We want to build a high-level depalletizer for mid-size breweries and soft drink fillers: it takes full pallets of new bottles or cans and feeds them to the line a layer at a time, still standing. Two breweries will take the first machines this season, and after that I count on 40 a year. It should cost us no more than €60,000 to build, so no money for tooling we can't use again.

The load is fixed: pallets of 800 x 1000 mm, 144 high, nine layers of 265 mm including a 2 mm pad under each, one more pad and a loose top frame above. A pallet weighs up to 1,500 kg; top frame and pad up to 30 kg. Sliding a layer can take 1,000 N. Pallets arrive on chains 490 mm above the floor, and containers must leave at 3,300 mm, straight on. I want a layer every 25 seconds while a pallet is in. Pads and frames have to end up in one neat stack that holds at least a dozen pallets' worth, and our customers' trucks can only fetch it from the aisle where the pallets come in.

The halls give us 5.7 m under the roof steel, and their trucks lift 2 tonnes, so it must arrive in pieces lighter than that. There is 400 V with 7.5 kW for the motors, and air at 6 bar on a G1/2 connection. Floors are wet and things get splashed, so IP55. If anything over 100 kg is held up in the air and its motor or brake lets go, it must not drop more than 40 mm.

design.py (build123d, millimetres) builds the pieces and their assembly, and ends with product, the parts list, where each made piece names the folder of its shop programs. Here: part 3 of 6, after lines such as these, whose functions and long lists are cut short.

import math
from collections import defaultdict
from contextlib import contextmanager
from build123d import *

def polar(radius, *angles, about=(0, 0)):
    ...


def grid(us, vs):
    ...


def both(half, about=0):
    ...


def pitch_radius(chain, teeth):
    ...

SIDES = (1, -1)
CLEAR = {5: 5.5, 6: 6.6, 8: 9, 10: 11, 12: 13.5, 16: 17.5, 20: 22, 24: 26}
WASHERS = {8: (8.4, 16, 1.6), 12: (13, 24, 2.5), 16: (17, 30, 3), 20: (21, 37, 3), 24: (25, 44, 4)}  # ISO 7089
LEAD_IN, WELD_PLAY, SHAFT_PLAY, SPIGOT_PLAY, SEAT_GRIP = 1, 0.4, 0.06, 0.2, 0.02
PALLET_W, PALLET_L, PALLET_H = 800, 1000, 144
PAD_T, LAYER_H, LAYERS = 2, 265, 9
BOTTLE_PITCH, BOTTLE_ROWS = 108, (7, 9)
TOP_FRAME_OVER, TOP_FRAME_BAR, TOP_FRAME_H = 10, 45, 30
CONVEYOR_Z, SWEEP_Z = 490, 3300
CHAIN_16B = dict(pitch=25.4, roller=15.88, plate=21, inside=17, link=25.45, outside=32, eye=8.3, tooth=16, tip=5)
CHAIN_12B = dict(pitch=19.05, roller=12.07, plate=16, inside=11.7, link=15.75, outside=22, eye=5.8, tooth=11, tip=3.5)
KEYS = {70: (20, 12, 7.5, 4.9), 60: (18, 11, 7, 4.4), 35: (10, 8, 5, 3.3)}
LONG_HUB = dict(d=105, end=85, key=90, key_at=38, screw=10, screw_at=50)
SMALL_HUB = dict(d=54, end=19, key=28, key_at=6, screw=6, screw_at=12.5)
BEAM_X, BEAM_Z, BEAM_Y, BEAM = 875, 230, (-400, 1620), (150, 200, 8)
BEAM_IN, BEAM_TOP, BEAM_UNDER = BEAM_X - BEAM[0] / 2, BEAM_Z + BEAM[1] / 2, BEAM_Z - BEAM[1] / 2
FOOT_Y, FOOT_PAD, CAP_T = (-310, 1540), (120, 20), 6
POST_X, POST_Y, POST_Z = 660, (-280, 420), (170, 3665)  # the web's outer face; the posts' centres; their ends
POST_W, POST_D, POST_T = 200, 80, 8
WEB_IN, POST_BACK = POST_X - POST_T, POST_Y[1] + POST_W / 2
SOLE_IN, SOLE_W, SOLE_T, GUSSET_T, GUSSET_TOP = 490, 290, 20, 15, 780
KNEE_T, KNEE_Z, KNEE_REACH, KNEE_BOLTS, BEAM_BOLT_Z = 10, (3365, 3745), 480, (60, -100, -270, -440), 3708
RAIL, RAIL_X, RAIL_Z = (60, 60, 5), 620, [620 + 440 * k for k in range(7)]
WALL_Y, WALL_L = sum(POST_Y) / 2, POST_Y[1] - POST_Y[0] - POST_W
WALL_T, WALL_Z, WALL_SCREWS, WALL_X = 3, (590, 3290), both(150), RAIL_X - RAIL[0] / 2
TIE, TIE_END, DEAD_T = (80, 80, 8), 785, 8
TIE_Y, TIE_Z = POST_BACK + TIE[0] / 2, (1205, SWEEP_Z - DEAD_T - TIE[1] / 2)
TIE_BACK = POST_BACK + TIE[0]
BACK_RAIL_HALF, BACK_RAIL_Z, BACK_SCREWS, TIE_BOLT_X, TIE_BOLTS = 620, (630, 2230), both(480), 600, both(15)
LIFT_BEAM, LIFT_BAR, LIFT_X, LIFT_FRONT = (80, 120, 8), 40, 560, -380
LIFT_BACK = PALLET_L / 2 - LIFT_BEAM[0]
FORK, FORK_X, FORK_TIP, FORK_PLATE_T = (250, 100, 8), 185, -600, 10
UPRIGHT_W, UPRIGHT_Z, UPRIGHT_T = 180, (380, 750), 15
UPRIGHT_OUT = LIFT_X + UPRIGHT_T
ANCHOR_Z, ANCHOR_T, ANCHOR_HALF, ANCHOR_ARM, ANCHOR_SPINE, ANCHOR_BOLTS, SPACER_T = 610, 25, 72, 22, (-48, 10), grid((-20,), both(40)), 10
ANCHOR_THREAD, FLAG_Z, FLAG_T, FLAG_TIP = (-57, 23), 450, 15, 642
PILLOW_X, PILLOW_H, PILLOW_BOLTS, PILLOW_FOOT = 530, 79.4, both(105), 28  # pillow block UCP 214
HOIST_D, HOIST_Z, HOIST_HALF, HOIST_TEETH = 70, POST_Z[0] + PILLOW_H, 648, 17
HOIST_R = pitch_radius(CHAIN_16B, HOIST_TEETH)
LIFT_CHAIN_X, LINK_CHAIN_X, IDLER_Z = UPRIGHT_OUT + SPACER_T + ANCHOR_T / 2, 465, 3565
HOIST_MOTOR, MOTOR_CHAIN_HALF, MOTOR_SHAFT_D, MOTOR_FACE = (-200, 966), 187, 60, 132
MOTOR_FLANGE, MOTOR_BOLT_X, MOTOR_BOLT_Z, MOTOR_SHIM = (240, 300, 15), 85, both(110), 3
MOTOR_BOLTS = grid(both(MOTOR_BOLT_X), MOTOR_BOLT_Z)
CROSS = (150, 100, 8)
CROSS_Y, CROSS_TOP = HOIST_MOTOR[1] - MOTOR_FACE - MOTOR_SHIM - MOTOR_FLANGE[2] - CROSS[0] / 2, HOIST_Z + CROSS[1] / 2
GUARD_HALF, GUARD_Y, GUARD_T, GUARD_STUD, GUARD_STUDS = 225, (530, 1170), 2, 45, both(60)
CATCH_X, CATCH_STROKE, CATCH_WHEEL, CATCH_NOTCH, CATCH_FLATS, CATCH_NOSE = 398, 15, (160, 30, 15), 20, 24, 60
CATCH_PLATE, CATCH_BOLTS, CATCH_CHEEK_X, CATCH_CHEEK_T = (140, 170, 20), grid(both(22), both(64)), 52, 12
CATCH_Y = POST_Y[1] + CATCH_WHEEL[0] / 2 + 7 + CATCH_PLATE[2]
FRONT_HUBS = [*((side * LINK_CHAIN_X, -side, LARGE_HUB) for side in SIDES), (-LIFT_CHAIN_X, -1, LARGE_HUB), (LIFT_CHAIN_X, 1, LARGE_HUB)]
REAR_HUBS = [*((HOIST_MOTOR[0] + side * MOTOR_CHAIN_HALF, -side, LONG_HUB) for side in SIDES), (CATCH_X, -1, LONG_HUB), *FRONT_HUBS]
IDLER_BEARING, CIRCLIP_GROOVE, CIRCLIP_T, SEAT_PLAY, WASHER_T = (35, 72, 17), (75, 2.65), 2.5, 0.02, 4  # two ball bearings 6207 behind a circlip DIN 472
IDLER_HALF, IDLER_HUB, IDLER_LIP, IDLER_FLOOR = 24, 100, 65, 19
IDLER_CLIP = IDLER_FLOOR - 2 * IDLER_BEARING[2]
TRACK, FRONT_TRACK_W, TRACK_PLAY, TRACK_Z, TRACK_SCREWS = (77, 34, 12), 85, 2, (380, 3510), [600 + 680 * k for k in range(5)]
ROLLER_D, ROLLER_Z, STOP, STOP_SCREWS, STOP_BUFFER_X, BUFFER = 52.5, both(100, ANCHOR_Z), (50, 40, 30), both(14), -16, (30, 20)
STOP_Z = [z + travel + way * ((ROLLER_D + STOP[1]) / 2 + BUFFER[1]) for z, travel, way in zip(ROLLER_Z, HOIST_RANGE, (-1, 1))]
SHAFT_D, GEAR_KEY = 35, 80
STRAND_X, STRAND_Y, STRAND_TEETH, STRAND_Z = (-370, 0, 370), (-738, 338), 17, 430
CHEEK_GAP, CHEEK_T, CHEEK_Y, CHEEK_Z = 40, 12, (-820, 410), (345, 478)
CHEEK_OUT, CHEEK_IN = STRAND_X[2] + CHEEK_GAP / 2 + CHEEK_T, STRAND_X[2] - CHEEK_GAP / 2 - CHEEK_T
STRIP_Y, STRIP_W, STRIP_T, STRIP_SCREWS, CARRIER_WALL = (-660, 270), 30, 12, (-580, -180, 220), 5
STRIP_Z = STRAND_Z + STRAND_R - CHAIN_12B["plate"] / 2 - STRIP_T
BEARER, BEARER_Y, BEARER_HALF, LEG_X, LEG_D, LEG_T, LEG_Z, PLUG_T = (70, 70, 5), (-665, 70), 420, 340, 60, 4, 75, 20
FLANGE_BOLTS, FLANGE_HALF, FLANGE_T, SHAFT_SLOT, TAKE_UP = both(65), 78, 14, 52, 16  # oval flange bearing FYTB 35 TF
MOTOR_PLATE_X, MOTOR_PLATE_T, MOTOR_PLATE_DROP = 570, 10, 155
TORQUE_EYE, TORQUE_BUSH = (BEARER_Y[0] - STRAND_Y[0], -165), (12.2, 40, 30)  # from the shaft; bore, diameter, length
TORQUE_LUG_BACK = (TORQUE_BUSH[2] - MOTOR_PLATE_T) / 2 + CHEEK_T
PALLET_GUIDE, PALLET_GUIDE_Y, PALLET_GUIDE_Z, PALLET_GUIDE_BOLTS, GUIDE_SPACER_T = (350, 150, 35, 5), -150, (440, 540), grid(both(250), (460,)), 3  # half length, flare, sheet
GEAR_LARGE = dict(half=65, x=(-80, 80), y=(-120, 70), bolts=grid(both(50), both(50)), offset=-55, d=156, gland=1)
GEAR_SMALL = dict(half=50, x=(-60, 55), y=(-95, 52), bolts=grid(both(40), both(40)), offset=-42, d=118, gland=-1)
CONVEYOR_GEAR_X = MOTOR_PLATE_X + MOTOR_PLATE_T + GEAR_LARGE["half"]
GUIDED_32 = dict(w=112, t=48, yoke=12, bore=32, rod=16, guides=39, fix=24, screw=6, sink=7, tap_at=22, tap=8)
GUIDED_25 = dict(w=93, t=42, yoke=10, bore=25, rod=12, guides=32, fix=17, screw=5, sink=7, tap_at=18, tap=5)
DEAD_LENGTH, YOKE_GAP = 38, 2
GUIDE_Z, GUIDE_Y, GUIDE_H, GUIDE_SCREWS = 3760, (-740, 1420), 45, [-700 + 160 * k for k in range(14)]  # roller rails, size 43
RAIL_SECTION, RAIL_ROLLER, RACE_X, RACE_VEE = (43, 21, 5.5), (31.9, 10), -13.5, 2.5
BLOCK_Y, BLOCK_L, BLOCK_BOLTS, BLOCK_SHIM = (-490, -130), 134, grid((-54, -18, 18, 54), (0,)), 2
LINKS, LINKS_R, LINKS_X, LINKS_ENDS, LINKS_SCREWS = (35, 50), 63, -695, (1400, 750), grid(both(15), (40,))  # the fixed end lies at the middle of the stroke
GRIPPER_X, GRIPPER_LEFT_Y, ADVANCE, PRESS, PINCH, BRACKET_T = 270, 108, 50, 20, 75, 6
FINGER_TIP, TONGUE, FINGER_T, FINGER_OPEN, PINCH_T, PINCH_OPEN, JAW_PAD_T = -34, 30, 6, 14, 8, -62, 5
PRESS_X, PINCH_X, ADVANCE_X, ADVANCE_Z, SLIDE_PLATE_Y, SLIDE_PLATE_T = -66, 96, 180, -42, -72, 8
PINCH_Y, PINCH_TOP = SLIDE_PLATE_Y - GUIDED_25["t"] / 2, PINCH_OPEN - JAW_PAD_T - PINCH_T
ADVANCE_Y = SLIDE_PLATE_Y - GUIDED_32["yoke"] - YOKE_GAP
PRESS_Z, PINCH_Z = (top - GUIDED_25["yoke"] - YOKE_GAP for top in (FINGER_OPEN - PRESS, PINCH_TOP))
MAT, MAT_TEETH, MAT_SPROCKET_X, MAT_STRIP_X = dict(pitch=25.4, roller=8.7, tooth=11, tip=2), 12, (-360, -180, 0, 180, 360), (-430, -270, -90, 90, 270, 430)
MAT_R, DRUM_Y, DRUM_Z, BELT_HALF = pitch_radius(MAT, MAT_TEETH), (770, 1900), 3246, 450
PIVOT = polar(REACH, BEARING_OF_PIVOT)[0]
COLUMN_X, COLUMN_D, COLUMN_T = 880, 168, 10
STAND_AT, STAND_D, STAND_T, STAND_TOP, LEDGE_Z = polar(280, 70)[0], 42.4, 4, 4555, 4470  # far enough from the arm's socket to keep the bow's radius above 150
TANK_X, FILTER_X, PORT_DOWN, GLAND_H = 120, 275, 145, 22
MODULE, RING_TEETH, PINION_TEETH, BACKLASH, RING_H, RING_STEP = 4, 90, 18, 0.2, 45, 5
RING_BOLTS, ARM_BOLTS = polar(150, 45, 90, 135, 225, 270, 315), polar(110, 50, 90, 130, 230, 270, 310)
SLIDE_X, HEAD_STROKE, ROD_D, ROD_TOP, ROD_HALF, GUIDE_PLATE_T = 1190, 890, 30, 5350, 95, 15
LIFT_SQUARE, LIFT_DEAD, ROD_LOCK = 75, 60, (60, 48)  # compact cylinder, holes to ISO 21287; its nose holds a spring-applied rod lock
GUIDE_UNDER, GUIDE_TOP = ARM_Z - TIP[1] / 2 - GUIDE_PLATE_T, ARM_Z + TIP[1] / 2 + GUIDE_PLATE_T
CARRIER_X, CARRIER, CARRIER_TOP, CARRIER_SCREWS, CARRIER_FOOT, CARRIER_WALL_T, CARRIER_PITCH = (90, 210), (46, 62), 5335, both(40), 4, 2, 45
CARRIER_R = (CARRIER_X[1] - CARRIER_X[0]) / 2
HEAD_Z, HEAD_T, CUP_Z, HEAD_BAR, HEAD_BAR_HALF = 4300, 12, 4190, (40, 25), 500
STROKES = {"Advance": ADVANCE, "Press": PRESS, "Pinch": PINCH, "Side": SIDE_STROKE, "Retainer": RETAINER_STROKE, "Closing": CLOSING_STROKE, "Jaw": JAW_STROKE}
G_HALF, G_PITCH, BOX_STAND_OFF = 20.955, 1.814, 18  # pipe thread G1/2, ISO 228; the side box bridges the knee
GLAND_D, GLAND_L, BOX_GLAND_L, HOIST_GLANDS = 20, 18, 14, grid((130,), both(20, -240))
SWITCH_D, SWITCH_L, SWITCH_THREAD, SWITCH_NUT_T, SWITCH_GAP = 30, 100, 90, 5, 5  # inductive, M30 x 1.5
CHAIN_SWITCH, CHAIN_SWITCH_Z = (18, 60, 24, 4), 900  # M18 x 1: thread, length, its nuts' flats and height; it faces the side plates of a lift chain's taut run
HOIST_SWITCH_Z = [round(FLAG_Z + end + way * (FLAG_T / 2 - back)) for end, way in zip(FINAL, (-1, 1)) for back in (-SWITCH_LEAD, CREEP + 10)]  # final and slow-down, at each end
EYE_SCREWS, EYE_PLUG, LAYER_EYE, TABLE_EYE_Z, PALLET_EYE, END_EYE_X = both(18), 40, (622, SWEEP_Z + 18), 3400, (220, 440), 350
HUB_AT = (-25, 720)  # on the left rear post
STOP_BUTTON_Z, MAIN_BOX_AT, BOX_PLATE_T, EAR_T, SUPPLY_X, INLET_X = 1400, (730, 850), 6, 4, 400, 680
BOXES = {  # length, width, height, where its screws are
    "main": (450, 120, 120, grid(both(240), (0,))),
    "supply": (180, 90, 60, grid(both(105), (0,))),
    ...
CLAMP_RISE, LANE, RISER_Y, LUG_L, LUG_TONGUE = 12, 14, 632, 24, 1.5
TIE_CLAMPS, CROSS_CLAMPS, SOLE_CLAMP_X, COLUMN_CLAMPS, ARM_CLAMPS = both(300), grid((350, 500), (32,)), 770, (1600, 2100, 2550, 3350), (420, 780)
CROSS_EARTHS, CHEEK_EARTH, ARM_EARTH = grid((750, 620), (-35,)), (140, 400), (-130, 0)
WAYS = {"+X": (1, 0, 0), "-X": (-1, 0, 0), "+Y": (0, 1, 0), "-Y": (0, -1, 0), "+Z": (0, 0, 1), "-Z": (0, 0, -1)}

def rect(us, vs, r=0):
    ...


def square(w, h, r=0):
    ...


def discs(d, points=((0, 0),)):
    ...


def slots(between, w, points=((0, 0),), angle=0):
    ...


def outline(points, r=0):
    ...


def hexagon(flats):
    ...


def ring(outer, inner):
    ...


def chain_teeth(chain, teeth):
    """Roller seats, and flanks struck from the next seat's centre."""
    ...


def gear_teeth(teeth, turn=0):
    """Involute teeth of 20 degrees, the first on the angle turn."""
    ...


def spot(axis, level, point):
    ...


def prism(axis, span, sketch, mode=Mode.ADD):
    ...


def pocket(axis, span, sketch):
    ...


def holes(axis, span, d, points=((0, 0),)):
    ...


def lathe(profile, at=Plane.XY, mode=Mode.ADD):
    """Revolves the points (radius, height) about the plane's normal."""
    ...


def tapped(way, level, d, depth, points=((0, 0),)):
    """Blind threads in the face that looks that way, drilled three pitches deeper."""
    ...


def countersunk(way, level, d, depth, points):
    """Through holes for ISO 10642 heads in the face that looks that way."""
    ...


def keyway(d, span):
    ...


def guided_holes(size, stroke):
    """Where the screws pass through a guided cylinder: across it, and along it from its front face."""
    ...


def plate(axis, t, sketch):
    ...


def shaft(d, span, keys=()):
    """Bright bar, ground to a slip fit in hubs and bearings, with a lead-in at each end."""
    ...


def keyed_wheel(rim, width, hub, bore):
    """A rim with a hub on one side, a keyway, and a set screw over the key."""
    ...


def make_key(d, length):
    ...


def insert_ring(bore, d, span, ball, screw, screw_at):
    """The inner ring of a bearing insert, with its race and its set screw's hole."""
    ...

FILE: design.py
def make_pillow_block():
    drop = -PILLOW_H
    with BuildPart() as part:
        prism("X", (drop, drop + PILLOW_FOOT), square(266, 72, 14))
        prism("Z", both(25), discs(156))
        prism("Z", both(25), rect((drop, 0), both(76)))
        holes("Z", both(25), 90.2)
        holes("Z", both(10.1), 102.2)
        pocket("X", (drop, 0), slots(6, 25, grid(PILLOW_BOLTS, (0,))))
    return part.part


def make_flange_ring():
    return insert_ring(SHAFT_D, 47, (2, 45), (10, 26), 6, 40)


def make_flange_bearing():
    with BuildPart() as part:
        with BuildSketch():
            with BuildLine() as rounds:
                add(discs(96).edges() + discs(2 * (FLANGE_HALF - FLANGE_BOLTS[1]), grid((0,), FLANGE_BOLTS)).edges())
            make_hull(rounds.edges())
        extrude(amount=FLANGE_T)
        lathe([(0, FLANGE_T), (44, FLANGE_T), (41, 34), (0, 34)])
        holes("Z", (0, 34), 47.2)
        holes("Z", (9.9, 26.1), 59.2)
        holes("Z", (0, FLANGE_T), 14, grid((0,), FLANGE_BOLTS))
    return part.part


def make_guide_roller():
    """A combined bearing: the ring guides across the track, the small roller in its end along the stud."""
    tip = WEB_IN - TRACK[2] - TRACK_PLAY - UPRIGHT_OUT
    with BuildPart() as part:
        lathe([(0, 0), (20, 0), (20, tip - 20), (ROLLER_D / 2, tip - 20), (ROLLER_D / 2, tip - 3), (19, tip - 3), (19, tip - 2), (0, tip - 2)])
        prism("Y", both(6), discs(20, [(0, tip - 10)]))
        tapped("-Z", 0, 16, 28)
    return part.part


def make_chain(chain, teeth, centres, anchored=0):
    """A roller chain round two like wheels, the second along +x. anchored: the side of the run whose two ends are pinned to a carriage.
    The links are drawn as one closed band, and the anchored run as its outer plates only"""
    r, inside, outside, half = pitch_radius(chain, teeth), chain["inside"] / 2, chain["outside"] / 2, chain["plate"] / 2
    middle, pitch, tip = [(centres / 2, 0)], chain["pitch"], r + chain["tip"]
    rollers = [2.5 * pitch + k * pitch for k in range(int(centres / pitch) - 4)]
    with BuildPart() as part:
        prism("Z", both(outside), slots(centres, 2 * (r + half), middle))
        pocket("Z", both(outside), slots(centres, 2 * (r - half), middle))
        pocket("Z", both(inside), slots(centres, 2 * tip + 0.2, middle))
        pocket("Z", both(inside), rect((0, centres), both(2 * r)))
        prism("Z", both(inside), discs(chain["roller"], grid(rollers, [side * r for side in SIDES if side != anchored])))
        if anchored:
            pocket("Z", both(chain["link"] / 2), rect((pitch, centres - pitch), both(pitch, anchored * r)))
    return part.part


def make_small_idler(teeth):
    with BuildPart() as part:
        prism("Z", both(CHAIN_12B["tooth"] / 2), chain_teeth(CHAIN_12B, teeth))
        prism("Z", both(9), discs(50))
        holes("Z", both(9), 26.1)
        holes("Z", both(4.05), 34.1)
    return part.part


def make_idler_sleeve():
    with BuildPart() as part:
        prism("Z", both(CHEEK_GAP / 2), ring(26, 16.2))
        prism("Z", both(4), ring(34, 20))
    return part.part


def make_mat_sprocket():
    return keyed_wheel(chain_teeth(MAT, MAT_TEETH), MAT["tooth"], SMALL_HUB, SHAFT_D)


def make_discharge_belt():
    """A flat-top modular mat. Its modules are drawn as one band, and the pockets for each sprocket's teeth as one groove"""
    centres = DRUM_Y[1] - DRUM_Y[0]
    middle = [(centres / 2, 0)]
    with BuildPart() as part:
        prism("Z", both(BELT_HALF), slots(centres, 2 * MAT_R + MAT["roller"], middle))
        pocket("Z", both(BELT_HALF), slots(centres, 2 * MAT_R - MAT["roller"], middle))
        for x in MAT_SPROCKET_X:
            pocket("Z", both(MAT["tooth"] / 2 + 1, x), slots(centres, 2 * (MAT_R + MAT["tip"]) + 0.2, middle))
    return part.part


def roller_rail(vee):
    """A drawn C section. With a vee in its raceways it locates the carriage and lets it tilt; with flat ones it lets it float."""
    high, deep, wall = RAIL_SECTION
    race, half = high / 2 - wall, RAIL_ROLLER[1] / 2
    inside = [(-wall, race - vee), (RACE_X + half, race - vee), (RACE_X, race), (RACE_X - half, race - vee), (-deep, race - vee)]
    with BuildPart() as part:
        prism("Y", GUIDE_Y, rect((-deep, 0), both(high / 2), 2))
        pocket("Y", GUIDE_Y, outline(inside + [(x, -z) for x, z in inside[::-1]]))
        countersunk("-X", -wall, 8, wall, grid(GUIDE_SCREWS, (0,)))
    return part.part


def make_guide_rail():
    return roller_rail(RACE_VEE)


def make_floating_rail():
    return roller_rail(0)


def make_guide_block():
    """A slider on three rollers."""
    (d, width), face = RAIL_ROLLER, -RAIL_SECTION[1] - 4
    r, half = d / 2, width / 2
    with BuildPart() as part:
        prism("X", (-GUIDE_H, face), square(BLOCK_L, RAIL_SECTION[0], 3))
        for y in (-45, 0, 45):
            lathe([(0, face), (6, face), (6, RACE_X - half), (r - RACE_VEE, RACE_X - half), (r, RACE_X), (r - RACE_VEE, RACE_X + half), (0, RACE_X + half)], Plane((0, y, 0), z_dir=WAYS["+X"]))
        tapped("-X", -GUIDE_H, 8, 13, BLOCK_BOLTS)
    return part.part


def make_guide_rod():
    with BuildPart() as part:
        prism("Z", (0, ROD_TOP - HEAD_Z), discs(ROD_D))
        chamfer(part.edges().filter_by(GeomType.CIRCLE), LEAD_IN)
        tapped("-Z", 0, 12, 26)
    return part.part


def make_ball_bushing():
    with BuildPart() as part:
        lathe([(ROD_D / 2 + 0.03, -113), (22.5, -113), (22.5, 0), (37, 0), (37, 10), (ROD_D / 2 + 0.03, 10)])
        holes("Z", (0, 10), CLEAR[6], polar(30, 45, 135, 225, 315))
    return part.part


# Bought: drives


def motor_body(at, d, length):
    """Flange, ribbed stator, and the cowl over fan, brake and encoder, along the plane's normal."""
    r = d / 2
    lathe([(0, 0), (r, 0), (r, 12), (r - 10, 14), (r - 10, 0.58 * length), (r, 0.6 * length), (r, length - 18), (r - 18, length), (0.5 * r, length), (0.5 * r, length - 3), (0, length - 3)], at)
    with BuildSketch() as ribs:
        with PolarLocations(r - 7, 18, start_angle=10):
            Rectangle(11, 3.5)
    extrude(at.offset(20) * ribs.sketch, amount=0.58 * length - 26)


def motor_glands(size, box_way):
    """Where the cables enter a motor's terminal box, which looks that way: the level along the motor, and the places across it."""
    r, y = size["d"] / 2, size["offset"]
    return size["x"][1] + 75 + 50 * size["gland"], {"+Z": grid(both(16, y), (r + 13,)), "+Y": [(y + r + 22, 0)], "-Y": grid((y - r - 22,), both(16))}[box_way]


def make_gear_case(size, length, box_way):
    """The output's axis is z, and the motor lies along +x."""
    half, (_, nose), r = size["half"], size["x"], size["d"] / 2
    box = (nose + 25, nose + 125)
    with BuildPart() as part:
        prism("Z", both(half), rect(size["x"], size["y"], 16))
        motor_body(Plane((nose, size["offset"], 0), z_dir=WAYS["+X"], x_dir=WAYS["+Y"]), size["d"], length)
        if box_way == "+Z":
            prism("Z", (r - 20, r + 26), rect(box, both(42, size["offset"]), 10))
        else:
            prism("Y", [size["offset"] + WAYS[box_way][1] * (r + out) for out in (-20, 42)], rect(box, both(48), 10))
        wall, glands = motor_glands(size, box_way)
        prism("X", (wall, wall + GLAND_L * size["gland"]), discs(GLAND_D, glands))
        for side in SIDES:  # the seam round each bearing cover
            pocket("Z", (side * (half - 1.5), side * half), ring(2 * size["y"][1] - 16, 2 * size["y"][1] - 22))
        holes("Z", both(half), 55.2)
        holes("Z", both(15.1), 70.2)
        holes("Z", both(half), CLEAR[8], size["bolts"])
    return part.part


def make_swivel_motor():
    """The brake's release lever lies over the cowl."""
    length, y, top = 330, GEAR_SMALL["offset"], GEAR_SMALL["d"] / 2
    cowl = GEAR_SMALL["x"][1] + 0.7 * length
    with BuildPart() as part:
        add(make_gear_case(GEAR_SMALL, length, "-Y"))
        prism("Z", (top - 5, top + 22), discs(14, [(cowl, y)]))
        prism("X", both(55, cowl), discs(14, [(y, top + 24)]))
    return part.part


def make_gear_sleeve(size):
    span = (-size["half"], size["half"] + 0.5)
    with BuildPart() as part:
        prism("Z", span, ring(55, SHAFT_D))
        prism("Z", both(15), ring(70, 50))
        keyway(SHAFT_D, span)
    return part.part


def make_hoist_motor():  # x is up, the output's axis is z, and the motor lies along -y
    with BuildPart() as part:
        prism("Z", both(100), rect(both(150), (-130, MOTOR_FACE), 12))
        motor_body(Plane((0, -130, 0), z_dir=WAYS["-Y"], x_dir=WAYS["+X"]), 220, 470)
        prism("X", (90, 165), rect((-310, -170), both(65), 12))
        prism("Z", (65, 65 + GLAND_L), discs(GLAND_D + 6, HOIST_GLANDS))
        holes("Z", both(100), MOTOR_SHAFT_D + 0.2)
        holes("Z", both(30.1), 90.2)
        tapped("+Y", MOTOR_FACE, 16, 32, [(z, x) for x, z in MOTOR_BOLTS])
    return part.part


def make_hoist_output():
    with BuildPart() as part:
        add(shaft(MOTOR_SHAFT_D, both(MOTOR_CHAIN_HALF + 10)))
        prism("Z", both(30), discs(90))
        with Locations(*((0, 0, z) for z in both(MOTOR_CHAIN_HALF - LONG_HUB["key_at"]))):
            add(make_key(MOTOR_SHAFT_D, LONG_HUB["key"]))
    return part.part


def make_guided_case(size, stroke):
    """The front face is z = 0, and the yoke goes out along +z."""
    length = stroke + DEAD_LENGTH
    with BuildPart() as part:
        prism("Z", (-length, 0), square(size["w"], size["t"], 4))
        holes("Z", (10 - length, -16), size["bore"] + 0.1)
        holes("Z", (-16, 0), size["rod"] + 0.1)
        holes("Z", (-length, 0), size["rod"] + 0.1, grid(both(size["guides"]), (0,)))
        holes("Y", both(size["t"] / 2), CLEAR[size["screw"]], guided_holes(size, stroke))
        holes("Y", (size["t"] / 2 - size["sink"], size["t"] / 2), 1.5 * size["screw"] + 2, guided_holes(size, stroke))
    return part.part


def make_guided_slide(size, stroke):
    length, yoke = stroke + DEAD_LENGTH, (YOKE_GAP, YOKE_GAP + size["yoke"])
    with BuildPart() as part:
        prism("Z", yoke, square(size["w"] - 2, size["t"] - 4, 3))
        prism("Z", (10 - length, YOKE_GAP), discs(size["rod"]))
        prism("Z", (10 - length, 22 - length), discs(size["bore"]))
        prism("Z", (-length, YOKE_GAP), discs(size["rod"], grid(both(size["guides"]), (0,))))
        holes("Z", yoke, size["tap"], grid(both(size["tap_at"]), (0,)))
    return part.part


def make_lift_cylinder():
    length = HEAD_STROKE + LIFT_DEAD
    with BuildPart() as part:
        prism("Z", (0, length), square(LIFT_SQUARE, LIFT_SQUARE, 10))
        prism("Z", (-ROD_LOCK[1], 0), discs(ROD_LOCK[0]))
        for turn in (0, 90):  # grooves for the switches
            pocket("Z", (60, length - 25), Rot(0, 0, turn) * slots(4, 6, grid(both(LIFT_SQUARE / 2), (0,))))
        holes("Z", (28, length - 12), 63.1)
        holes("Z", (-ROD_LOCK[1], 28), 20.1)
        tapped("-Z", 0, 8, 16, polar(40, 45, 135, 225, 315))
    return part.part


def make_lift_piston():
    top, end = HEAD_STROKE + LIFT_DEAD - 12, HEAD_Z - GUIDE_UNDER - GUIDE_PLATE_T
    with BuildPart() as part:
        lathe([(0, end), (10, end), (10, top - 20), (31.5, top - 20), (31.5, top), (0, top)])
        tapped("-Z", end, 12, 26)
    return part.part


def make_catch_cylinder():  # its flange's face is z = 0
    with BuildPart() as part:
        prism("Z", (-12, 0), square(76, 156, 10))
        lathe([(0, -90), (32, -90), (32, 0), (CATCH_NOSE / 2, 0), (CATCH_NOSE / 2, CATCH_PLATE[2]), (0, CATCH_PLATE[2])])
        holes("Z", (-80, CATCH_STROKE - 65), 50.1)
        holes("Z", (-80, CATCH_PLATE[2]), 36.1)
        holes("Z", (-12, 0), CLEAR[10], CATCH_BOLTS)
    return part.part


def make_catch_bolt():  # its tip is ground to the slope of the ratchet's ramps
    tip, half = CATCH_PLATE[2] + 1, CATCH_FLATS / 2
    with BuildPart() as part:
        lathe([(0, -80), (25, -80), (25, -65), (18, -65), (18, tip), (0, tip)])
        for side in SIDES:
            pocket("Z", (tip - 14, tip), rect(both(20), (side * half, side * 20)))
        pocket("X", both(20), outline([(0, tip), (half + 2, tip), (half + 2, tip - 12)]))
    return part.part


# Bought: air and electrics


def make_air_receiver():
    with BuildPart() as part:
        lathe([(0, 16), (6, 16), (6, 0), (20, 0), (20, -14), (52, -30), (52, -300), (30, -325), (0, -330)])
    return part.part


def make_filter_regulator():
    with BuildPart() as part:
        lathe([(0, 16), (6, 16), (6, 0), (22, 0), (22, -70), (32, -75), (32, -165), (27, -170), (27, -280), (32, -285), (32, -305), (12, -320), (0, -320)])
        for side in SIDES:  # ports G1/2
            holes("Y", (18 * side, 32 * side), G_HALF, [(0, -PORT_DOWN)])
    return part.part


def make_conduit_gland():
    bore, r = STAND_D / 2, STAND_D / 2 + 6
    with BuildPart() as part:
        lathe([(bore, -25), (r, -25), (r, GLAND_H - 5), (r - 3, GLAND_H), (bore + 1.5, GLAND_H), (bore + 1.5, 3), (bore - STAND_T, 3), (bore - STAND_T, 0), (bore, 0)])
    return part.part


def make_vacuum_ejector():
    with BuildPart() as part:
        lathe([(0, -HEAD_T), (4, -HEAD_T), (4, 0), (34, 0), (34, 135), (38, 138), (38, 180), (30, 188), (0, 188)])
    return part.part


CUP_H = 36


def make_cup_stem():
    """A sprung plunger, G1/4 at its foot, in an M16 sleeve with push-in ports at its top."""
    foot, top = CUP_Z + CUP_H - HEAD_Z, HEAD_BAR[1] + 14
    with BuildPart() as part:
        lathe([(2.5, foot - 8), (6.5, foot - 8), (6.5, foot), (9, foot), (9, foot + 8), (5, foot + 8), (5, -8), (8, -8), (8, top), (0, top), (0, top - 3), (2.5, top - 3)])
        prism("Z", (-8, 0), hexagon(22))
        holes("Z", (-8, 0), 5)
    return part.part


def make_suction_cup():
    with BuildPart() as part:
        lathe([(23, 0), (25, 0), (17, 8), (24, 15), (17, 22), (22, 27), (12, 31), (12, CUP_H), (6.5, CUP_H), (6.5, 28), (18, 26), (14, 22), (21, 15), (14, 8)])
    return part.part


def carrier_links(x, span, deep):
    """The seams between the links of a straight run."""
    for z in range(span[0], span[1], CARRIER_PITCH):
        for side in SIDES:
            pocket("Y", both(CARRIER[1]), rect(both(1, x + side * deep / 2), both(3, z)))

def make_carrier_bow():
    """The chain's bow, which travels half as far as the head. The links that roll from one run into the other are drawn as sleeves over both"""
    (deep, wide), leg = CARRIER, HEAD_STROKE // 2
    with BuildPart() as part:
        for mode, wall in ((Mode.ADD, 0), (Mode.SUBTRACT, CARRIER_WALL_T)):
            with BuildSketch() as run:
                add(ring(2 * CARRIER_R + deep - 2 * wall, 2 * CARRIER_R - deep + 2 * wall))
                add(rect(both(2 * CARRIER_R), (-leg, 0)), mode=Mode.SUBTRACT)
                for x in both(CARRIER_R):
                    add(rect(both(deep / 2 - wall, x), (-leg, 0)))
            prism("Y", both(wide / 2 - wall), run.sketch, mode)
        pocket("Y", (-wide, 0), rect(both(deep / 2 - 6, -CARRIER_R), (-leg, 60 - leg)))  # the cables' way in
        for x in both(CARRIER_R):
            carrier_links(x, (80 - leg, 0), deep)
    return part.part


def make_carrier_run(top):
    """A straight run of the chain, on its end bracket."""
    deep, wide = (size - 2 * CARRIER_WALL_T - 1 for size in CARRIER)
    with BuildPart() as part:
        prism("Z", (0, CARRIER_FOOT), square(CARRIER[0], 100, 4))
        prism("Z", (CARRIER_FOOT, top), square(deep, wide))
        pocket("Z", (CARRIER_FOOT, top), square(deep - 2 * CARRIER_WALL_T, wide - 2 * CARRIER_WALL_T))
        pocket("Y", (-wide, 0), rect(both(deep / 2 - 4), (CARRIER_FOOT + 4, 65)))  # the cables' way in or out
        holes("Z", (0, CARRIER_FOOT), CLEAR[6], grid((0,), CARRIER_SCREWS))
        carrier_links(0, (90, int(top) - 10), deep)
    return part.part


def make_sweep_carrier_bow():
    deep, wide = LINKS
    with BuildPart() as part:
        for mode, wall in ((Mode.ADD, 0), (Mode.SUBTRACT, 3)):
            prism("X", both(wide / 2 - wall), ring(2 * LINKS_R + deep - 2 * wall, 2 * LINKS_R - deep + 2 * wall), mode)
        pocket("X", both(wide), rect((0, 2 * LINKS_R), both(2 * LINKS_R)))
    return part.part


def make_sweep_carrier_end():
    deep, wide = LINKS
    with BuildPart() as part:
        prism("Y", (0, 25), square(wide, deep))
        prism("Z", (-deep / 2, 3 - deep / 2), rect(both(wide / 2), (0, 52)))
        pocket("Y", (0, 25), square(wide - 6, deep - 6))
        holes("Z", both(deep / 2), CLEAR[5], LINKS_SCREWS)
    return part.part


def box_glands(entries, stand_off=0):
    for at, d in entries:
        lathe([(0, 0), (d / 2 + 4, 0), (d / 2 + 4, BOX_GLAND_L - 4), (d / 2 + 1, BOX_GLAND_L), (0, BOX_GLAND_L)], Plane(at.origin + (0, 0, stand_off), z_dir=at.z_dir))


def make_box(name, entries, stand_off=0):
    """An enclosure with a screwed lid, two fixing lugs and a gland for each cable; its back is z = 0."""
    length, width, high, screws = BOXES[name]
    lid = stand_off + high - 14
    with BuildPart() as part:
        prism("Z", (stand_off, lid), square(length, width, 6))
        prism("Z", (lid, lid + 2), square(length - 3, width - 3, 5))
        prism("Z", (lid + 2, stand_off + high), square(length, width, 6))
        for x, y in screws:
            prism("Z", (0, stand_off + EAR_T), rect(both(17, x - math.copysign(3, x)), both(14, y), 3))
        holes("Z", (0, stand_off + EAR_T), CLEAR[6], screws)
        holes("Z", (stand_off + high - 3, stand_off + high), 8, grid(both(length / 2 - 11), both(width / 2 - 11)))
        box_glands(entries, stand_off)
    return part.part


def make_main_box(entries):
    """The cabinet's power and signal cables plug into two keyed sockets on its lid."""
    high = BOXES["main"][2]
    with BuildPart() as part:
        add(make_box("main", entries))
        for x in both(90):
            prism("Z", (high, high + 28), rect(both(60, x), both(22), 5))
            pocket("Z", (high + 8, high + 28), outline([(x - 52, -17), (x + 52, -17), (x + 52, 9), (x + 44, 17), (x - 52, 17)]))
    return part.part


def make_air_inlet(entries):  # port G1/2
    high = BOXES["valve"][2]
    with BuildPart() as part:
        add(make_box("valve", entries))
        holes("Z", (high - 14, high), G_HALF)
    return part.part


def make_stop_button(entries):
    high = BOXES["stop"][2]
    with BuildPart() as part:
        add(make_box("stop", entries))
        lathe([(0, high), (11, high), (11, high + 14), (20, high + 16), (20, high + 24), (12, high + 30), (0, high + 31)])
    return part.part


def make_front_box(entries):
    length, width, high, screws = BOXES["front"]
    with BuildPart() as part:
        prism("Z", (0, high), square(length, width, 6))
        tapped("-Z", 0, 8, 16, screws)
        box_glands(entries)
    return part.part


def make_cable_clamp(lanes, rise):  # the bundle runs along x; the lining that grips it is left out
    between = (lanes - 1) * LANE
    with BuildPart() as part:
        prism("X", both(8), slots(between, 2 * CLAMP_RISE, [(0, rise)]))
        prism("Z", (0, rise), discs(14))
        pocket("X", both(8), slots(between, 2 * CLAMP_RISE - 6, [(0, rise)]))
        prism("Z", (-6, 0), discs(6))
    return part.part


def make_earth_lug():
    with BuildPart() as part:
        prism("Z", (0, LUG_TONGUE), slots(8, 12, [(4, 0)]))
        prism("X", (9, LUG_L), discs(6.6, [(0, 3.5)]))
        holes("Z", (0, LUG_TONGUE), CLEAR[6])
    return part.part


def make_proximity_switch(d=SWITCH_D, length=SWITCH_L):  # its sensing face is z = 0
    plug = SWITCH_L - SWITCH_THREAD
    with BuildPart() as part:
        lathe([(0, 0), (d / 2, 0), (d / 2, plug - length), (7, plug - length), (7, -length), (0, -length)])
    return part.part


def make_eye(high, lens):
    with BuildPart() as part:
        prism("Z", (0, high), square(50, 40, 3))
        holes("Z", (0, high), CLEAR[5], grid(EYE_SCREWS, (0,)))
        if lens == "ahead":
            prism("Z", (high, high + 2), discs(20))
            prism("X", (-EYE_PLUG, -25), discs(10, [(0, high / 2)]))
        elif lens == "aside":
            prism("Y", (20, 22), discs(14, [(0, high / 2)]))
            prism("Y", (-EYE_PLUG, -20), discs(10, [(0, high / 2)]))
    return part.part


# The load


def make_pallet():
    """Bottom frame, nine blocks, three bearers, and deck boards along its length."""
    half_w, half_l = PALLET_W / 2, PALLET_L / 2
    xs, ys = (50 - half_w, 0, half_w - 50), (50 - half_l, 0, half_l - 50)
    with BuildPart() as part:
        for y in ys:
            prism("Z", (0, 22), rect(both(half_w), both(50, y)))
            prism("Z", (100, 122), rect(both(half_w), both(50, y)))
        for x in xs:
            prism("Z", (0, 22), rect(both(50, x), both(half_l)))
            for y in ys:
                prism("Z", (22, 100), rect(both(50, x), both(50 if y else 72, y)))
        for k in range(8):
            prism("Z", (122, PALLET_H), rect(both(43, (k - 3.5) * 102), both(half_l)))
    return part.part


def make_layer_pad():
    return plate("Z", PAD_T, square(PALLET_W, PALLET_L, 30))


def make_bottle_layer():
    """Bottles standing shoulder to shoulder."""
    top, r = LAYER_H - PAD_T, BOTTLE_PITCH / 2 + 0.5
    places = grid(*([(k - (n - 1) / 2) * BOTTLE_PITCH for k in range(n)] for n in BOTTLE_ROWS))
    with BuildPart() as neck:
        lathe([(0, 170), (r - 2, 170), (24, 215), (24, top), (0, top)])
    with BuildPart() as part:
        prism("Z", (0, 170), discs(2 * r, places))
        with Locations(*places):
            add(neck.part)
    return part.part


def make_top_frame():
    w, length = PALLET_W + 2 * TOP_FRAME_OVER, PALLET_L + 2 * TOP_FRAME_OVER
    with BuildPart() as part:
        prism("Z", (0, TOP_FRAME_H), square(w, length))
        pocket("Z", (0, TOP_FRAME_H), square(w - 2 * TOP_FRAME_BAR, length - 2 * TOP_FRAME_BAR))
    return part.part


# Bought: the slewing ring


def make_slewing_gear_ring():
    with BuildPart() as part:
        prism("Z", (0, RING_H), gear_teeth(RING_TEETH, 180 / RING_TEETH))
        lathe([(0, 0), (131.1, 0), (131.1, 17), (139.1, 25), (131.1, 33), (131.1, RING_H), (0, RING_H)], mode=Mode.SUBTRACT)
        tapped("-Z", 0, 12, 28, RING_BOLTS)
    return part.part


def make_slewing_inner_ring():
    top = RING_H + RING_STEP
    with BuildPart() as part:
        lathe([(90, RING_STEP), (131, RING_STEP), (131, 17), (139, 25), (131, 33), (131, top), (90, top)])
        tapped("+Z", top, 12, 28, ARM_BOLTS)
    return part.part


# Where each copy goes, in the order in which the machine is put together.


def facing(way, origin, x_way=None):
    """A place whose z looks that way."""
    return Plane(origin, z_dir=WAYS[way], x_dir=WAYS[x_way or ("+X" if way[1] == "Z" else "+Z")]).location


def sign(side):
    return "+" if side > 0 else "-"


def turned(side):
    return Rot(0, 0, 90 - 90 * side)


def turned_over(side):
    return Rot(0, 90 - 90 * side, 0)


class Layout:
    def __init__(self):
        self.places, self.bodies, self.boxes, self.joins, self.order = defaultdict(list), {"frame": []}, {}, [], []
        self.steps, self.frame, self.body = self.order, Pos(), "frame"

    def add(self, piece, at, body=None):
        self.places[piece].append(self.frame * at)
        copy = f"{piece}-{len(self.places[piece])}"
        self.bodies.setdefault(body or self.body, []).append(copy)
        return copy

    def step(self, copies, way, travel):
        if isinstance(way, list):
            self.steps.append({"put": copies, "path": way})
        elif way in WAYS:
            heading = (Plane(self.frame).from_local_coords(WAYS[way]) - self.frame.position).normalized()
            self.steps.append({"put": copies, "from": [round(v, 6) for v in heading], "travel": travel})
        else:
            self.steps.append({"put": copies, "in_place": way})

    def put(self, piece, at=Pos(), way="+Z", travel=100, body=None, **joins):
        copy = self.add(piece, at, body)
        self.step([copy], way, travel)
        self.joins += [[copy, other, kind] for kind, others in joins.items() for other in others]
        return copy

    def unit(self, parts, way, travel):
        """The parts (piece, place, body) of one bought unit, which go in together."""
        copies = [self.add(*part) for part in parts]
        self.step(copies, way, travel)
        return copies

    def screws(self, piece, way, level, points, travel=0, washer=0):
        """Screws or nuts that look that way and bear at that level, or there on washers of that size."""
        if washer:
            self.screws(f"Washer M{washer}", way, level, points, 30)
            level += WASHERS[washer][2] * sum(WAYS[way])
        self.step([self.add(piece, facing(way, spot(way[1], level, point))) for point in points], way, travel or int(piece.rpartition("x")[2]) + 2)

    @contextmanager
    def on(self, frame=Pos(), body=None):
        before = self.frame, self.body
        self.frame, self.body = self.frame * frame, body or self.body
        yield
        self.frame, self.body = before

    @contextmanager
    def group(self, name, way="+Z", travel=100, body=None):
        outer, self.steps = self.steps, []
        with self.on(body=body):
            yield
        self.order.append({"group": name, "steps": self.steps})
        self.steps = outer
        self.step(["@" + name], way, travel)


def lay_shaft_frame(m):
    with m.group("shaft frame"):
        cross = m.put("Cross beam", Pos(0, CROSS_Y, HOIST_Z))
        m.put("Motor flange", Pos(HOIST_MOTOR[0], CROSS_Y + CROSS[0] / 2, HOIST_Z), "+Y", weld=[cross])
        for x in GUARD_STUDS:
            m.put("Guard stud", Pos(HOIST_MOTOR[0] + x, CROSS_Y, CROSS_TOP + GUARD_STUD) * Rot(0, 90, 0), weld=[cross])
        for side in SIDES:
            out, back = sign(side) + "X", sign(-side) + "X"
            beam = m.put("Base beam", Pos(side * BEAM_X, 0, BEAM_Z), out, weld=[cross])
            m.put("Beam cap", Pos(side * BEAM_X, BEAM_Y[0] - CAP_T, BEAM_Z), "-Y", weld=[beam])
            m.put("Beam cap", Pos(side * BEAM_X, BEAM_Y[1], BEAM_Z), "+Y", weld=[beam])
            for y in FOOT_Y:
                m.put("Foot pad", Pos(side * BEAM_X, y, BEAM_UNDER - FOOT_PAD[1]), "-Z", weld=[beam])
            posts, soles = [], []
            for y, kind in zip(POST_Y, ("Front post", "Right rear post") if side > 0 else ("Left front post", "Left rear post")):
                here = Pos(side * POST_X, y, 0)
                soles.append(m.put("Post sole", here * Pos(0, 0, POST_Z[0]) * turned(side), back, weld=[beam]))
                posts.append(m.put(kind, here * turned(side), weld=soles[-1:]))
                m.put("Knee plate", here * Pos(-KNEE_T * (side < 0), 0, 0), out, weld=[posts[-1]])
            for z in RAIL_Z:
                m.put("Wall rail", Pos(side * RAIL_X, WALL_Y, z) * turned(side), out, weld=posts)
            for y, upright, sole in zip(POST_Y, posts, soles):
                m.put("Post gusset", Pos(side * POST_X, y - POST_W / 2 - GUSSET_T * (side > 0), 0) * turned(side), [[0, 0, BEAM[1]], [side * 400, 0, 0]], weld=[upright, beam, sole])
            if side > 0:
                m.put("Column pad", Pos(COLUMN_X, PIVOT[1], BEAM_TOP), weld=[beam])
        cheeks = [m.put("Catch cheek", Pos(x, 0, HOIST_Z), "-Y", weld=[cross]) for x in both(CATCH_CHEEK_X, CATCH_X)]
        m.put("Catch plate", Pos(CATCH_X, CATCH_Y, HOIST_Z), "-Y", weld=cheeks)
        for x, y in grid(both(BEAM_X), FOOT_Y):
            m.put("Machine foot", Pos(x, y, 0) * turned(x / BEAM_X), "-Z", 60)


def lay_wheel(m, piece, at, way, travel, bore, hub, key=True):
    """A key, the wheel over it, and the set screw that bears on the key."""
    (w, h, depth, _), length = KEYS[bore], {10: 12, 6: 6}[hub["screw"]]
    with m.on(at):
        if key:
            m.put(f"Key {w}x{h}x{hub['key']}", Pos(0, 0, hub["key_at"]), "+X", 30)
        m.put(piece, way=way, travel=travel)
        m.screws(f"Set screw M{hub['screw']}x{length}", "+X", bore / 2 - depth + h + length, [(0, hub["screw_at"])])


def lay_flange_bearing(m, at, fixed_body, travel=60, turn=0):
    with m.on(at):
        m.unit([("Flange bearing", Rot(0, 0, turn), fixed_body), ("Flange bearing ring", Pos())], "+Z", travel)
        m.screws("Set screw M6x6", "+X", SHAFT_D / 2 + 6, [(0, 40)])


def lay_geared_motor(m, name, at, size, body, screw, travel):
    with m.on(at):
        m.unit([(name + " motor", Pos()), (name + " motor output", Pos(), body)], "+Z", travel)
        m.screws(screw, "+Z", size["half"], size["bolts"])


def lay_switch(m, at, wall, piece="Proximity switch", nut="Switch nut", nut_t=SWITCH_NUT_T, room=150):
    """A proximity switch between two nuts; the wall (front, back) is measured from its sensing face."""
    with m.on(at):
        m.put(nut, Pos(0, 0, -wall[1] - nut_t), "-Z", 30)
        m.put(piece, way="-Z", travel=60)
        m.put(nut, Pos(0, 0, -wall[0]), "+Z", room)


def lay_eye(m, piece, at):
    with m.on(at):
        m.put(piece, travel=30)
        m.screws(*(("Cap screw M5x16", "+Z", 8) if piece == "Reflector" else ("Cap screw M5x25", "+Z", 18)), grid(EYE_SCREWS, (0,)))


def lay_box(m, piece, name, at, stand_off=0, screw="Button screw M6x10"):
    with m.on(at):
        m.put(piece, travel=60)
        m.boxes[piece] = m.frame * Pos(0, 0, stand_off), name
        m.screws(screw, "+Z", stand_off + EAR_T, BOXES[name][3])


def lay_clamps(m, way, level, points, along, piece="Cable clamp"):
    """Cable clamps in the face that looks that way; their bundle runs along."""
    m.step([m.add(piece, facing(way, spot(way[1], level, point), along)) for point in points], way, 15)


def lay_earth(m, way, level, point, barrel):
    m.put("Earth lug", facing(way, spot(way[1], level, point), barrel), way, 20)
    m.screws("Button screw M6x10", way, level + LUG_TONGUE, [point])


def lay_hoist_drive(m):
    x, y = HOIST_MOTOR
    at = facing("+X", (x, y, HOIST_Z))
    m.unit([("Hoist motor", at), ("Hoist motor output", at, "hoist output")], "+Y", 200)
    for side in SIDES:
        m.put("Motor shim", Pos(x + side * MOTOR_BOLT_X, y - MOTOR_FACE - MOTOR_SHIM, HOIST_Z) * turned_over(side), sign(side) + "X", 60)
    m.screws("Hex bolt M16x45", "-Y", CROSS_Y + CROSS[0] / 2, [(x + u, HOIST_Z + v) for u, v in MOTOR_BOLTS])
    with m.on(body="hoist output"):
        for side in SIDES:
            lay_wheel(m, "Motor sprocket", facing(sign(-side) + "X", (x + side * MOTOR_CHAIN_HALF, y, HOIST_Z)), "-Z", 110, MOTOR_SHAFT_D, LONG_HUB, key=False)
    with m.on(facing("-Y", (CATCH_X, CATCH_Y, HOIST_Z), "+X")):
        m.unit([("Catch cylinder", Pos()), ("Catch bolt", Pos(), "catch bolt")], [[0, CATCH_PLATE[2] + 5, 0], [0, 0, 200]], 0)
        m.screws("Cap screw M10x30", "-Z", -12, CATCH_BOLTS)
    for name, y, hubs in (("Drive shaft", POST_Y[1], REAR_HUBS), ("Front shaft", POST_Y[0], FRONT_HUBS)):
        with m.group(name.lower(), travel=3600, body=name.lower()):
            m.put(name, facing("+X", (0, y, HOIST_Z)))
            for x, way, hub in hubs:
                if abs(x) == LIFT_CHAIN_X:
                    with m.on(facing(sign(-way) + "X", (way * PILLOW_X, y, HOIST_Z))):
                        m.unit([("Pillow block", Pos(), "frame"), ("Pillow block ring", Pos())], "-Z", 170)
                        m.screws("Set screw M10x12", "+X", HOIST_D / 2 + 12, [(0, 33)])
                wheel = "Catch wheel" if x == CATCH_X else "Drive sprocket" if hub is LONG_HUB else "Hoist sprocket"
                lay_wheel(m, wheel, facing(sign(way) + "X", (x, y, HOIST_Z)), sign(x * way) + "Z", HOIST_HALF - abs(x) + 100, HOIST_D, hub)
        bolts = [(x, y + off) for x in both(PILLOW_X) for off in PILLOW_BOLTS]
        m.screws("Hex bolt M20x80", "+Z", POST_Z[0] + PILLOW_FOOT, bolts, washer=20)
        m.screws("Lock nut M20", "-Z", POST_Z[0] - SOLE_T, bolts, 40, washer=20)
    for x in both(MOTOR_CHAIN_HALF, HOIST_MOTOR[0]):
        m.put("Motor chain", facing("+X", (x, POST_Y[1], HOIST_Z), "+Y"), "threaded")
    for x in both(LINK_CHAIN_X):
        m.put("Link chain", facing("+X", (x, POST_Y[0], HOIST_Z), "+Y"), "threaded")
    m.put("Chain guard", Pos(HOIST_MOTOR[0], 0, 0), travel=300)
    m.screws("Button screw M8x16", "+Z", CROSS_TOP + GUARD_STUD + GUARD_T, [(HOIST_MOTOR[0] + x, CROSS_Y) for x in GUARD_STUDS])
    lay_clamps(m, "+Z", CROSS_TOP, [(x, CROSS_Y + y) for x, y in CROSS_CLAMPS], "+X")
    lay_clamps(m, "-Z", POST_Z[0] - SOLE_T, grid((SOLE_CLAMP_X,), POST_Y), "+Y")
    for (x, y), barrel in zip(CROSS_EARTHS, ("+Y", "-Y")):
        lay_earth(m, "+Z", CROSS_TOP, (x, CROSS_Y + y), barrel)
    for side, y in grid(SIDES, POST_Y):
        with m.on(Pos(side * POST_X, y, 0) * turned(side)):
            m.put("Roller track" if y > 0 else "Front track", Pos(-POST_T, 0, 0), "-X")
            m.screws("Button screw M8x16", "+X", 0, grid((0,), TRACK_SCREWS))
            lay_track_stop(m, 0)
        tip = LIFT_CHAIN_X + CHAIN_16B["outside"] / 2 + SWITCH_GAP
        lay_switch(m, facing(sign(-side) + "X", (side * tip, y + round(HOIST_R), CHAIN_SWITCH_Z)), (WEB_IN - tip, POST_X - tip), "Chain switch", "Chain switch nut", CHAIN_SWITCH[3], 40)


def lay_track_stop(m, end):
    """At the bottom (0) or the top (1) of a track."""
    with m.on(Pos(-POST_T - TRACK[2], 0, STOP_Z[end]) * Rot(180 * end, 0, 0)):
        m.put("Track stop", way="-X")
        m.screws("Cap screw M10x40", "-X", -STOP[2], grid(STOP_SCREWS, (0,)))
        m.put("Buffer", Pos(STOP_BUFFER_X, 0, STOP[1] / 2), travel=30)


def lay_conveyor(m):
    (front, back), level = STRAND_Y, CHEEK_Z[0] - BEARER[1] / 2
    with m.group("pallet conveyor", [[0, 0, 700], [0, -1600, 0]]):
        bearers = [m.put(piece, Pos(0, y, level)) for piece, y in zip(("Front bearer", "Rear bearer"), BEARER_Y)]
        for x in STRAND_X:
            cheek = m.put("Conveyor cheek", Pos(x - CHEEK_GAP / 2 - CHEEK_T, 0, 0), weld=bearers)
            carrier = m.put("Strip carrier", Pos(x, 0, STRIP_Z - CHEEK_GAP / 2), weld=[cheek])
            m.put("Conveyor cheek", Pos(x + CHEEK_GAP / 2, 0, 0), weld=[*bearers, carrier])
        m.put("Torque lug", Pos(MOTOR_PLATE_X - TORQUE_LUG_BACK, BEARER_Y[0], STRAND_Z), "+X", weld=bearers[:1])
        m.put("Bearer lug", Pos(0, BEARER_Y[0] - BEARER[0] / 2, level), "-Y", weld=bearers[:1])
        for x, (y, bearer) in grid(both(LEG_X), list(zip(BEARER_Y, bearers))):
            leg = m.put("Conveyor leg", Pos(x, y, 0), "-Z", weld=[bearer])
            m.put("Leg plug", Pos(x, y, LEG_Z), "-Z", weld=[leg])
        for x, y in grid(both(LEG_X), BEARER_Y):
            m.put("Conveyor foot", Pos(x, y, 0) * Rot(0, 0, 90 + math.copysign(50, x)), "-Z", 60)
        for k, x in enumerate(STRAND_X):
            m.put("Wear strip", Pos(x, 0, STRIP_Z))
            m.screws("Countersunk screw M5x20", "+Z", STRIP_Z + STRIP_T, grid((x,), STRIP_SCREWS))
            at = facing("+X", (x, back, STRAND_Z))
            m.unit([("Idler sleeve", at), ("Conveyor idler", at, f"conveyor idler {k + 1}")], "+Z", 150)
            m.screws("Hex bolt M16x80", "+X", x + CHEEK_GAP / 2 + CHEEK_T, [(back, STRAND_Z)])
            m.put("Nut M16", facing("-X", (x - CHEEK_GAP / 2 - CHEEK_T, back, STRAND_Z)), "-X", 30)
        with m.group("conveyor shaft", travel=200, body="conveyor shaft"):
            m.put("Conveyor shaft", facing("+X", (0, front, STRAND_Z)))
            for x in STRAND_X[::-1]:
                lay_wheel(m, "Conveyor sprocket", facing("+X", (x, front, STRAND_Z)), "-Z", x + CHEEK_OUT + 80, SHAFT_D, SMALL_HUB)
            for side in SIDES:
                lay_flange_bearing(m, facing(sign(side) + "X", (side * CHEEK_OUT, front, STRAND_Z)), "frame", 330)
            m.put("Key 10x8x80", facing("+X", (CONVEYOR_GEAR_X, front, STRAND_Z)), travel=30)
        for side in SIDES:
            m.screws("Hex bolt M12x30", sign(side) + "X", side * (CHEEK_OUT + FLANGE_T), [(front + y, STRAND_Z) for y in FLANGE_BOLTS], washer=12)
        with m.on(Pos(CONVEYOR_GEAR_X, front, STRAND_Z)):
            lay_geared_motor_across(m, "Conveyor", "+X", "+Y", "conveyor shaft")
        for x in STRAND_X:
            m.put("Conveyor chain", facing("+X", (x, front, STRAND_Z), "+Y"), "threaded")
        lay_eye(m, "Pallet eye", facing("-X", (CHEEK_IN, *PALLET_EYE), "-Y"))
        for side in SIDES:
            with m.on(Pos(side * CHEEK_OUT, PALLET_GUIDE_Y, 0) * turned(side)):
                for y, z in PALLET_GUIDE_BOLTS:
                    m.put("Guide spacer", Pos(0, y, z), "+X", 30)
                m.put("Pallet guide", Pos(GUIDE_SPACER_T, 0, 0), "+X", 40)
                m.screws("Button screw M8x20", "+X", GUIDE_SPACER_T + PALLET_GUIDE[3], PALLET_GUIDE_BOLTS)
        lay_earth(m, "+X", CHEEK_OUT, CHEEK_EARTH, "-Z")


def lay_geared_motor_across(m, name, way, motor_way, body):
    """A large geared motor, slid onto a shaft along x whose key is on top. It rides on that shaft, and its torque arm rests in a rubber bush."""
    at, half = facing(way, (0, 0, 0), motor_way), GEAR_LARGE["half"]
    with m.group(name.lower() + " drive", way, 260):
        m.unit([(name + " motor", at, "frame"), (name + " motor output", facing(way, (0, 0, 0)), body)], way, 260)
        with m.on(at, "frame"):
            arm = m.put("Motor plate", Plane((0, 0, -half - MOTOR_PLATE_T), x_dir=WAYS["+Z"], z_dir=WAYS["+Y"]).location, "-Z", 30)
            m.screws("Cap screw M8x160", "+Z", half, GEAR_LARGE["bolts"])
            m.screws("Lock nut M8", "-Z", -half - MOTOR_PLATE_T, GEAR_LARGE["bolts"], 20, washer=8)
            m.put("Torque bush", Pos(*TORQUE_EYE, -half - MOTOR_PLATE_T / 2), "-Z", 40, press=[arm])
    with m.on(at, "frame"):
        m.screws("Hex bolt M12x45", "+Z", (TORQUE_BUSH[2] - MOTOR_PLATE_T) / 2 - half, [TORQUE_EYE], washer=12)
    with m.on(at, body):
        m.put("Pinion washer", Pos(0, 0, half + 0.5), travel=30)
        m.screws("Cap screw M8x20", "+Z", half + 0.5 + WASHER_T, [(0, 0)])


def lay_lift(m):
    level, tip, uprights = CONVEYOR_Z - LIFT_BEAM[1] / 2, FLAG_TIP + SWITCH_GAP, {}
    for z in HOIST_SWITCH_Z:
        lay_switch(m, facing("+X", (-tip, POST_Y[1] - round(HOIST_R), z)), (WEB_IN - tip, POST_X - tip))
    with m.group("lift carriage", travel=3400, body="lift carriage"):
        back = m.put("Lift back beam", Pos(0, LIFT_BACK + LIFT_BEAM[0] / 2, level))
        for side in SIDES:
            seat = m.put("Fork plate", Pos(side * FORK_X, LIFT_BACK - FORK_PLATE_T, level), "-Y", weld=[back])
            fork = m.put("Fork", Pos(side * FORK_X, 0, CONVEYOR_Z - FORK[1] / 2), "-Y", weld=[seat])
            m.put("Fork cap", Pos(side * FORK_X, FORK_TIP - CAP_T, CONVEYOR_Z - FORK[1] / 2), "-Y", weld=[fork])
            m.put("Pallet stop", Pos(side * FORK_X, PALLET_L / 2, CONVEYOR_Z), "+Y", weld=[back])
            beam = m.put("Lift side beam", Pos(side * (LIFT_X - LIFT_BAR / 2), 0, level), "-Y", weld=[back])
            for y in POST_Y:
                uprights[side, y] = m.put("Lift upright", Pos(side * UPRIGHT_OUT - UPRIGHT_T * (side > 0), y, 0), sign(side) + "X", weld=[beam, back] if y > 0 else [beam])
        m.put("Switch flag", Pos(0, POST_Y[1], FLAG_Z - FLAG_T / 2), "-X", weld=[uprights[-1, POST_Y[1]]])
        for side, y in grid(SIDES, POST_Y):
            out, back = sign(side) + "X", sign(-side) + "X"
            m.screws("Guide roller", out, side * UPRIGHT_OUT, grid((y,), ROLLER_Z), 100)
            m.screws("Hex bolt M16x40", back, side * LIFT_X, grid((y,), ROLLER_Z))
            m.put("Anchor spacer", Pos(side * (UPRIGHT_OUT + SPACER_T / 2), y, ANCHOR_Z), out)
            m.put("Chain anchor", Pos(side * LIFT_CHAIN_X, y, ANCHOR_Z), out)
            m.screws("Hex bolt M16x50", back, side * LIFT_X, [(y + u, ANCHOR_Z + v) for u, v in ANCHOR_BOLTS])
            for end in SIDES:
                with m.on(facing(sign(end) + "Z", (side * LIFT_CHAIN_X, y - HOIST_R, ANCHOR_Z + end * ANCHOR_HALF))):
                    m.put("Anchor bolt", travel=70)
                    m.screws("Nut M12", "-Z", -ANCHOR_ARM, [(0, 0)], 36)
    for k, (side, y) in enumerate(grid(SIDES, POST_Y), 1):
        with m.on(Pos(side * POST_X, y, 0) * turned(side)):
            lay_track_stop(m, 1)
        with m.on(facing(sign(-side) + "X", (side * LIFT_CHAIN_X, y, IDLER_Z))):
            with m.group(f"idler {k}", travel=150):
                wheel = m.put("Idler sprocket", body=f"lift idler {k}")
                for n in (1, 2):
                    at = Pos(0, 0, IDLER_FLOOR - n * IDLER_BEARING[2])
                    outer, _ = m.unit([("Bearing outer ring", at, f"lift idler {k}"), ("Bearing inner ring", at)], "-Z", 50)
                    m.joins.append([outer, wheel, "press"])
                m.put("Circlip", Pos(0, 0, IDLER_CLIP), "-Z", 20, f"lift idler {k}")
                m.put("Idler axle", way="-Z", travel=50)
                m.put("Idler washer", Pos(0, 0, IDLER_FLOOR), travel=30)
                m.screws("Button screw M8x20", "+Z", IDLER_FLOOR + WASHER_T, [(0, 0)])
            m.screws("Lock nut M24", "-Z", LIFT_CHAIN_X - POST_X - KNEE_T, [(0, 0)], 45, washer=24)
        m.put("Lift chain", facing("+X", (side * LIFT_CHAIN_X, y, HOIST_Z)), "threaded")
    lay_box(m, "Stop button", "stop", facing("-X", (-POST_X, POST_Y[1] + 55, STOP_BUTTON_Z)))
    lay_box(m, "Sensor hub", "hub", facing("-X", (-POST_X, POST_Y[1] - HUB_AT[0], HUB_AT[1])))


def lay_walls(m):
    for z in BACK_RAIL_Z:
        m.put("Back rail", Pos(0, TIE_Y, z), "+Y")
    with m.group("lower tie", "+Y"):
        lower = m.put("Lower tie", Pos(0, TIE_Y, TIE_Z[0]))
        m.put("Box plate", Pos(MAIN_BOX_AT[0], TIE_BACK, MAIN_BOX_AT[1]), "+Y", weld=[lower])
    m.put("Upper tie", Pos(0, TIE_Y, TIE_Z[1]), "+Y")
    m.screws("Cap screw M8x16", "+Y", POST_BACK + TIE[2], [(x, z + off) for x in both(TIE_BOLT_X) for z in TIE_Z + BACK_RAIL_Z for off in TIE_BOLTS], TIE[0] + 10)
    for z, way in ((BACK_RAIL_Z[0], 1), *grid(TIE_Z, (-1,))):
        lay_clamps(m, sign(way) + "Z", z + way * TIE[1] / 2, grid(TIE_CLAMPS, (TIE_Y,)), "+X")
    lay_eye(m, "Pallet eye", facing("-Z", (END_EYE_X, TIE_Y, BACK_RAIL_Z[0] - TIE[1] / 2)))  # it sees the pallet only when that stands at its stop
    m.put("Back wall", Pos(0, POST_BACK - WALL_T, 0), travel=3200)
    m.screws("Button screw M6x12", "-Y", POST_BACK - WALL_T, grid(BACK_SCREWS, TIE_Z + BACK_RAIL_Z))
    for side in SIDES:
        with m.on(Pos(side * (WALL_X - WALL_T), WALL_Y, 0) * turned(side)):
            m.put("Side wall", travel=3200)
            m.screws("Button screw M5x10", "-X", 0, grid(WALL_SCREWS, RAIL_Z if side > 0 else RAIL_Z[:-1]))
    lay_box(m, "Main terminal box", "main", facing("+Y", (MAIN_BOX_AT[0], TIE_BACK + BOX_PLATE_T, MAIN_BOX_AT[1])))
    for piece, box, x in (("Power supply", "supply", SUPPLY_X), ("Air inlet block", "valve", INLET_X)):
        lay_box(m, piece, box, facing("+Y", (x, CROSS_Y + CROSS[0] / 2, HOIST_Z), "+X"))
    for side in SIDES:  # the top of the stack breaks their beam, and the encoder counts a layer's height from there
        lay_eye(m, "Layer eye", facing("-Y", (side * LAYER_EYE[0], POST_Y[1] - POST_W / 2, LAYER_EYE[1]), sign(side) + "Z"))


def lay_guided(m, name, at, size, body, screw, out=0):
    """A guided cylinder whose -y side lies on its seat; out is how far its yoke stands out as drawn."""
    with m.on(at):
        m.unit([(name + " cylinder", Pos()), (name + " yoke", Pos(0, 0, out), body)], "+Y", 60)
        m.screws(screw, "+Y", size["t"] / 2 - size["sink"], guided_holes(size, STROKES[name]), 65)


def lay_gripper(m, k):
    lay_guided(m, "Advance", facing("+Y", (ADVANCE_X, ADVANCE_Y, ADVANCE_Z), "-Z"), GUIDED_32, f"gripper {k}", "Cap screw M6x50")
    with m.group(f"tongues {k}", "+Y", body=f"gripper {k}"):
        m.put("Gripper slide", Pos(0, SLIDE_PLATE_Y, 0))
        for name, piece, t, (x, z), out in (("Pinch", "Pinch jaw", PINCH_T, (PINCH_X, PINCH_Z), 0), ("Press", "Gripper finger", FINGER_T, (PRESS_X, PRESS_Z), PRESS)):
            lay_guided(m, name, Pos(x, PINCH_Y, z) * Rot(0, 0, 180), GUIDED_25, f"{name.lower()} {k}", "Cap screw M5x40", out)
            with m.on(Pos(0, 0, z + YOKE_GAP + GUIDED_25["yoke"] + out), f"{name.lower()} {k}"):
                jaw = m.put(piece)
                m.screws("Button screw M5x16", "+Z", t, grid(both(GUIDED_25["tap_at"], x), (PINCH_Y,)))
                if name == "Pinch":
                    m.put("Pinch pad", Pos(0, 0, t), glue=[jaw])
    with m.on(body=f"gripper {k}"):
        m.screws("Button screw M8x20", "+Y", SLIDE_PLATE_Y + SLIDE_PLATE_T, grid((ADVANCE_X,), both(GUIDED_32["tap_at"], ADVANCE_Z)))


FRONT_GRIPPER = Pos(GRIPPER_X, -PALLET_L / 2, SWEEP_Z)
LEFT_GRIPPER = Pos(-PALLET_W / 2, GRIPPER_LEFT_Y, SWEEP_Z) * Rot(0, 0, -90)
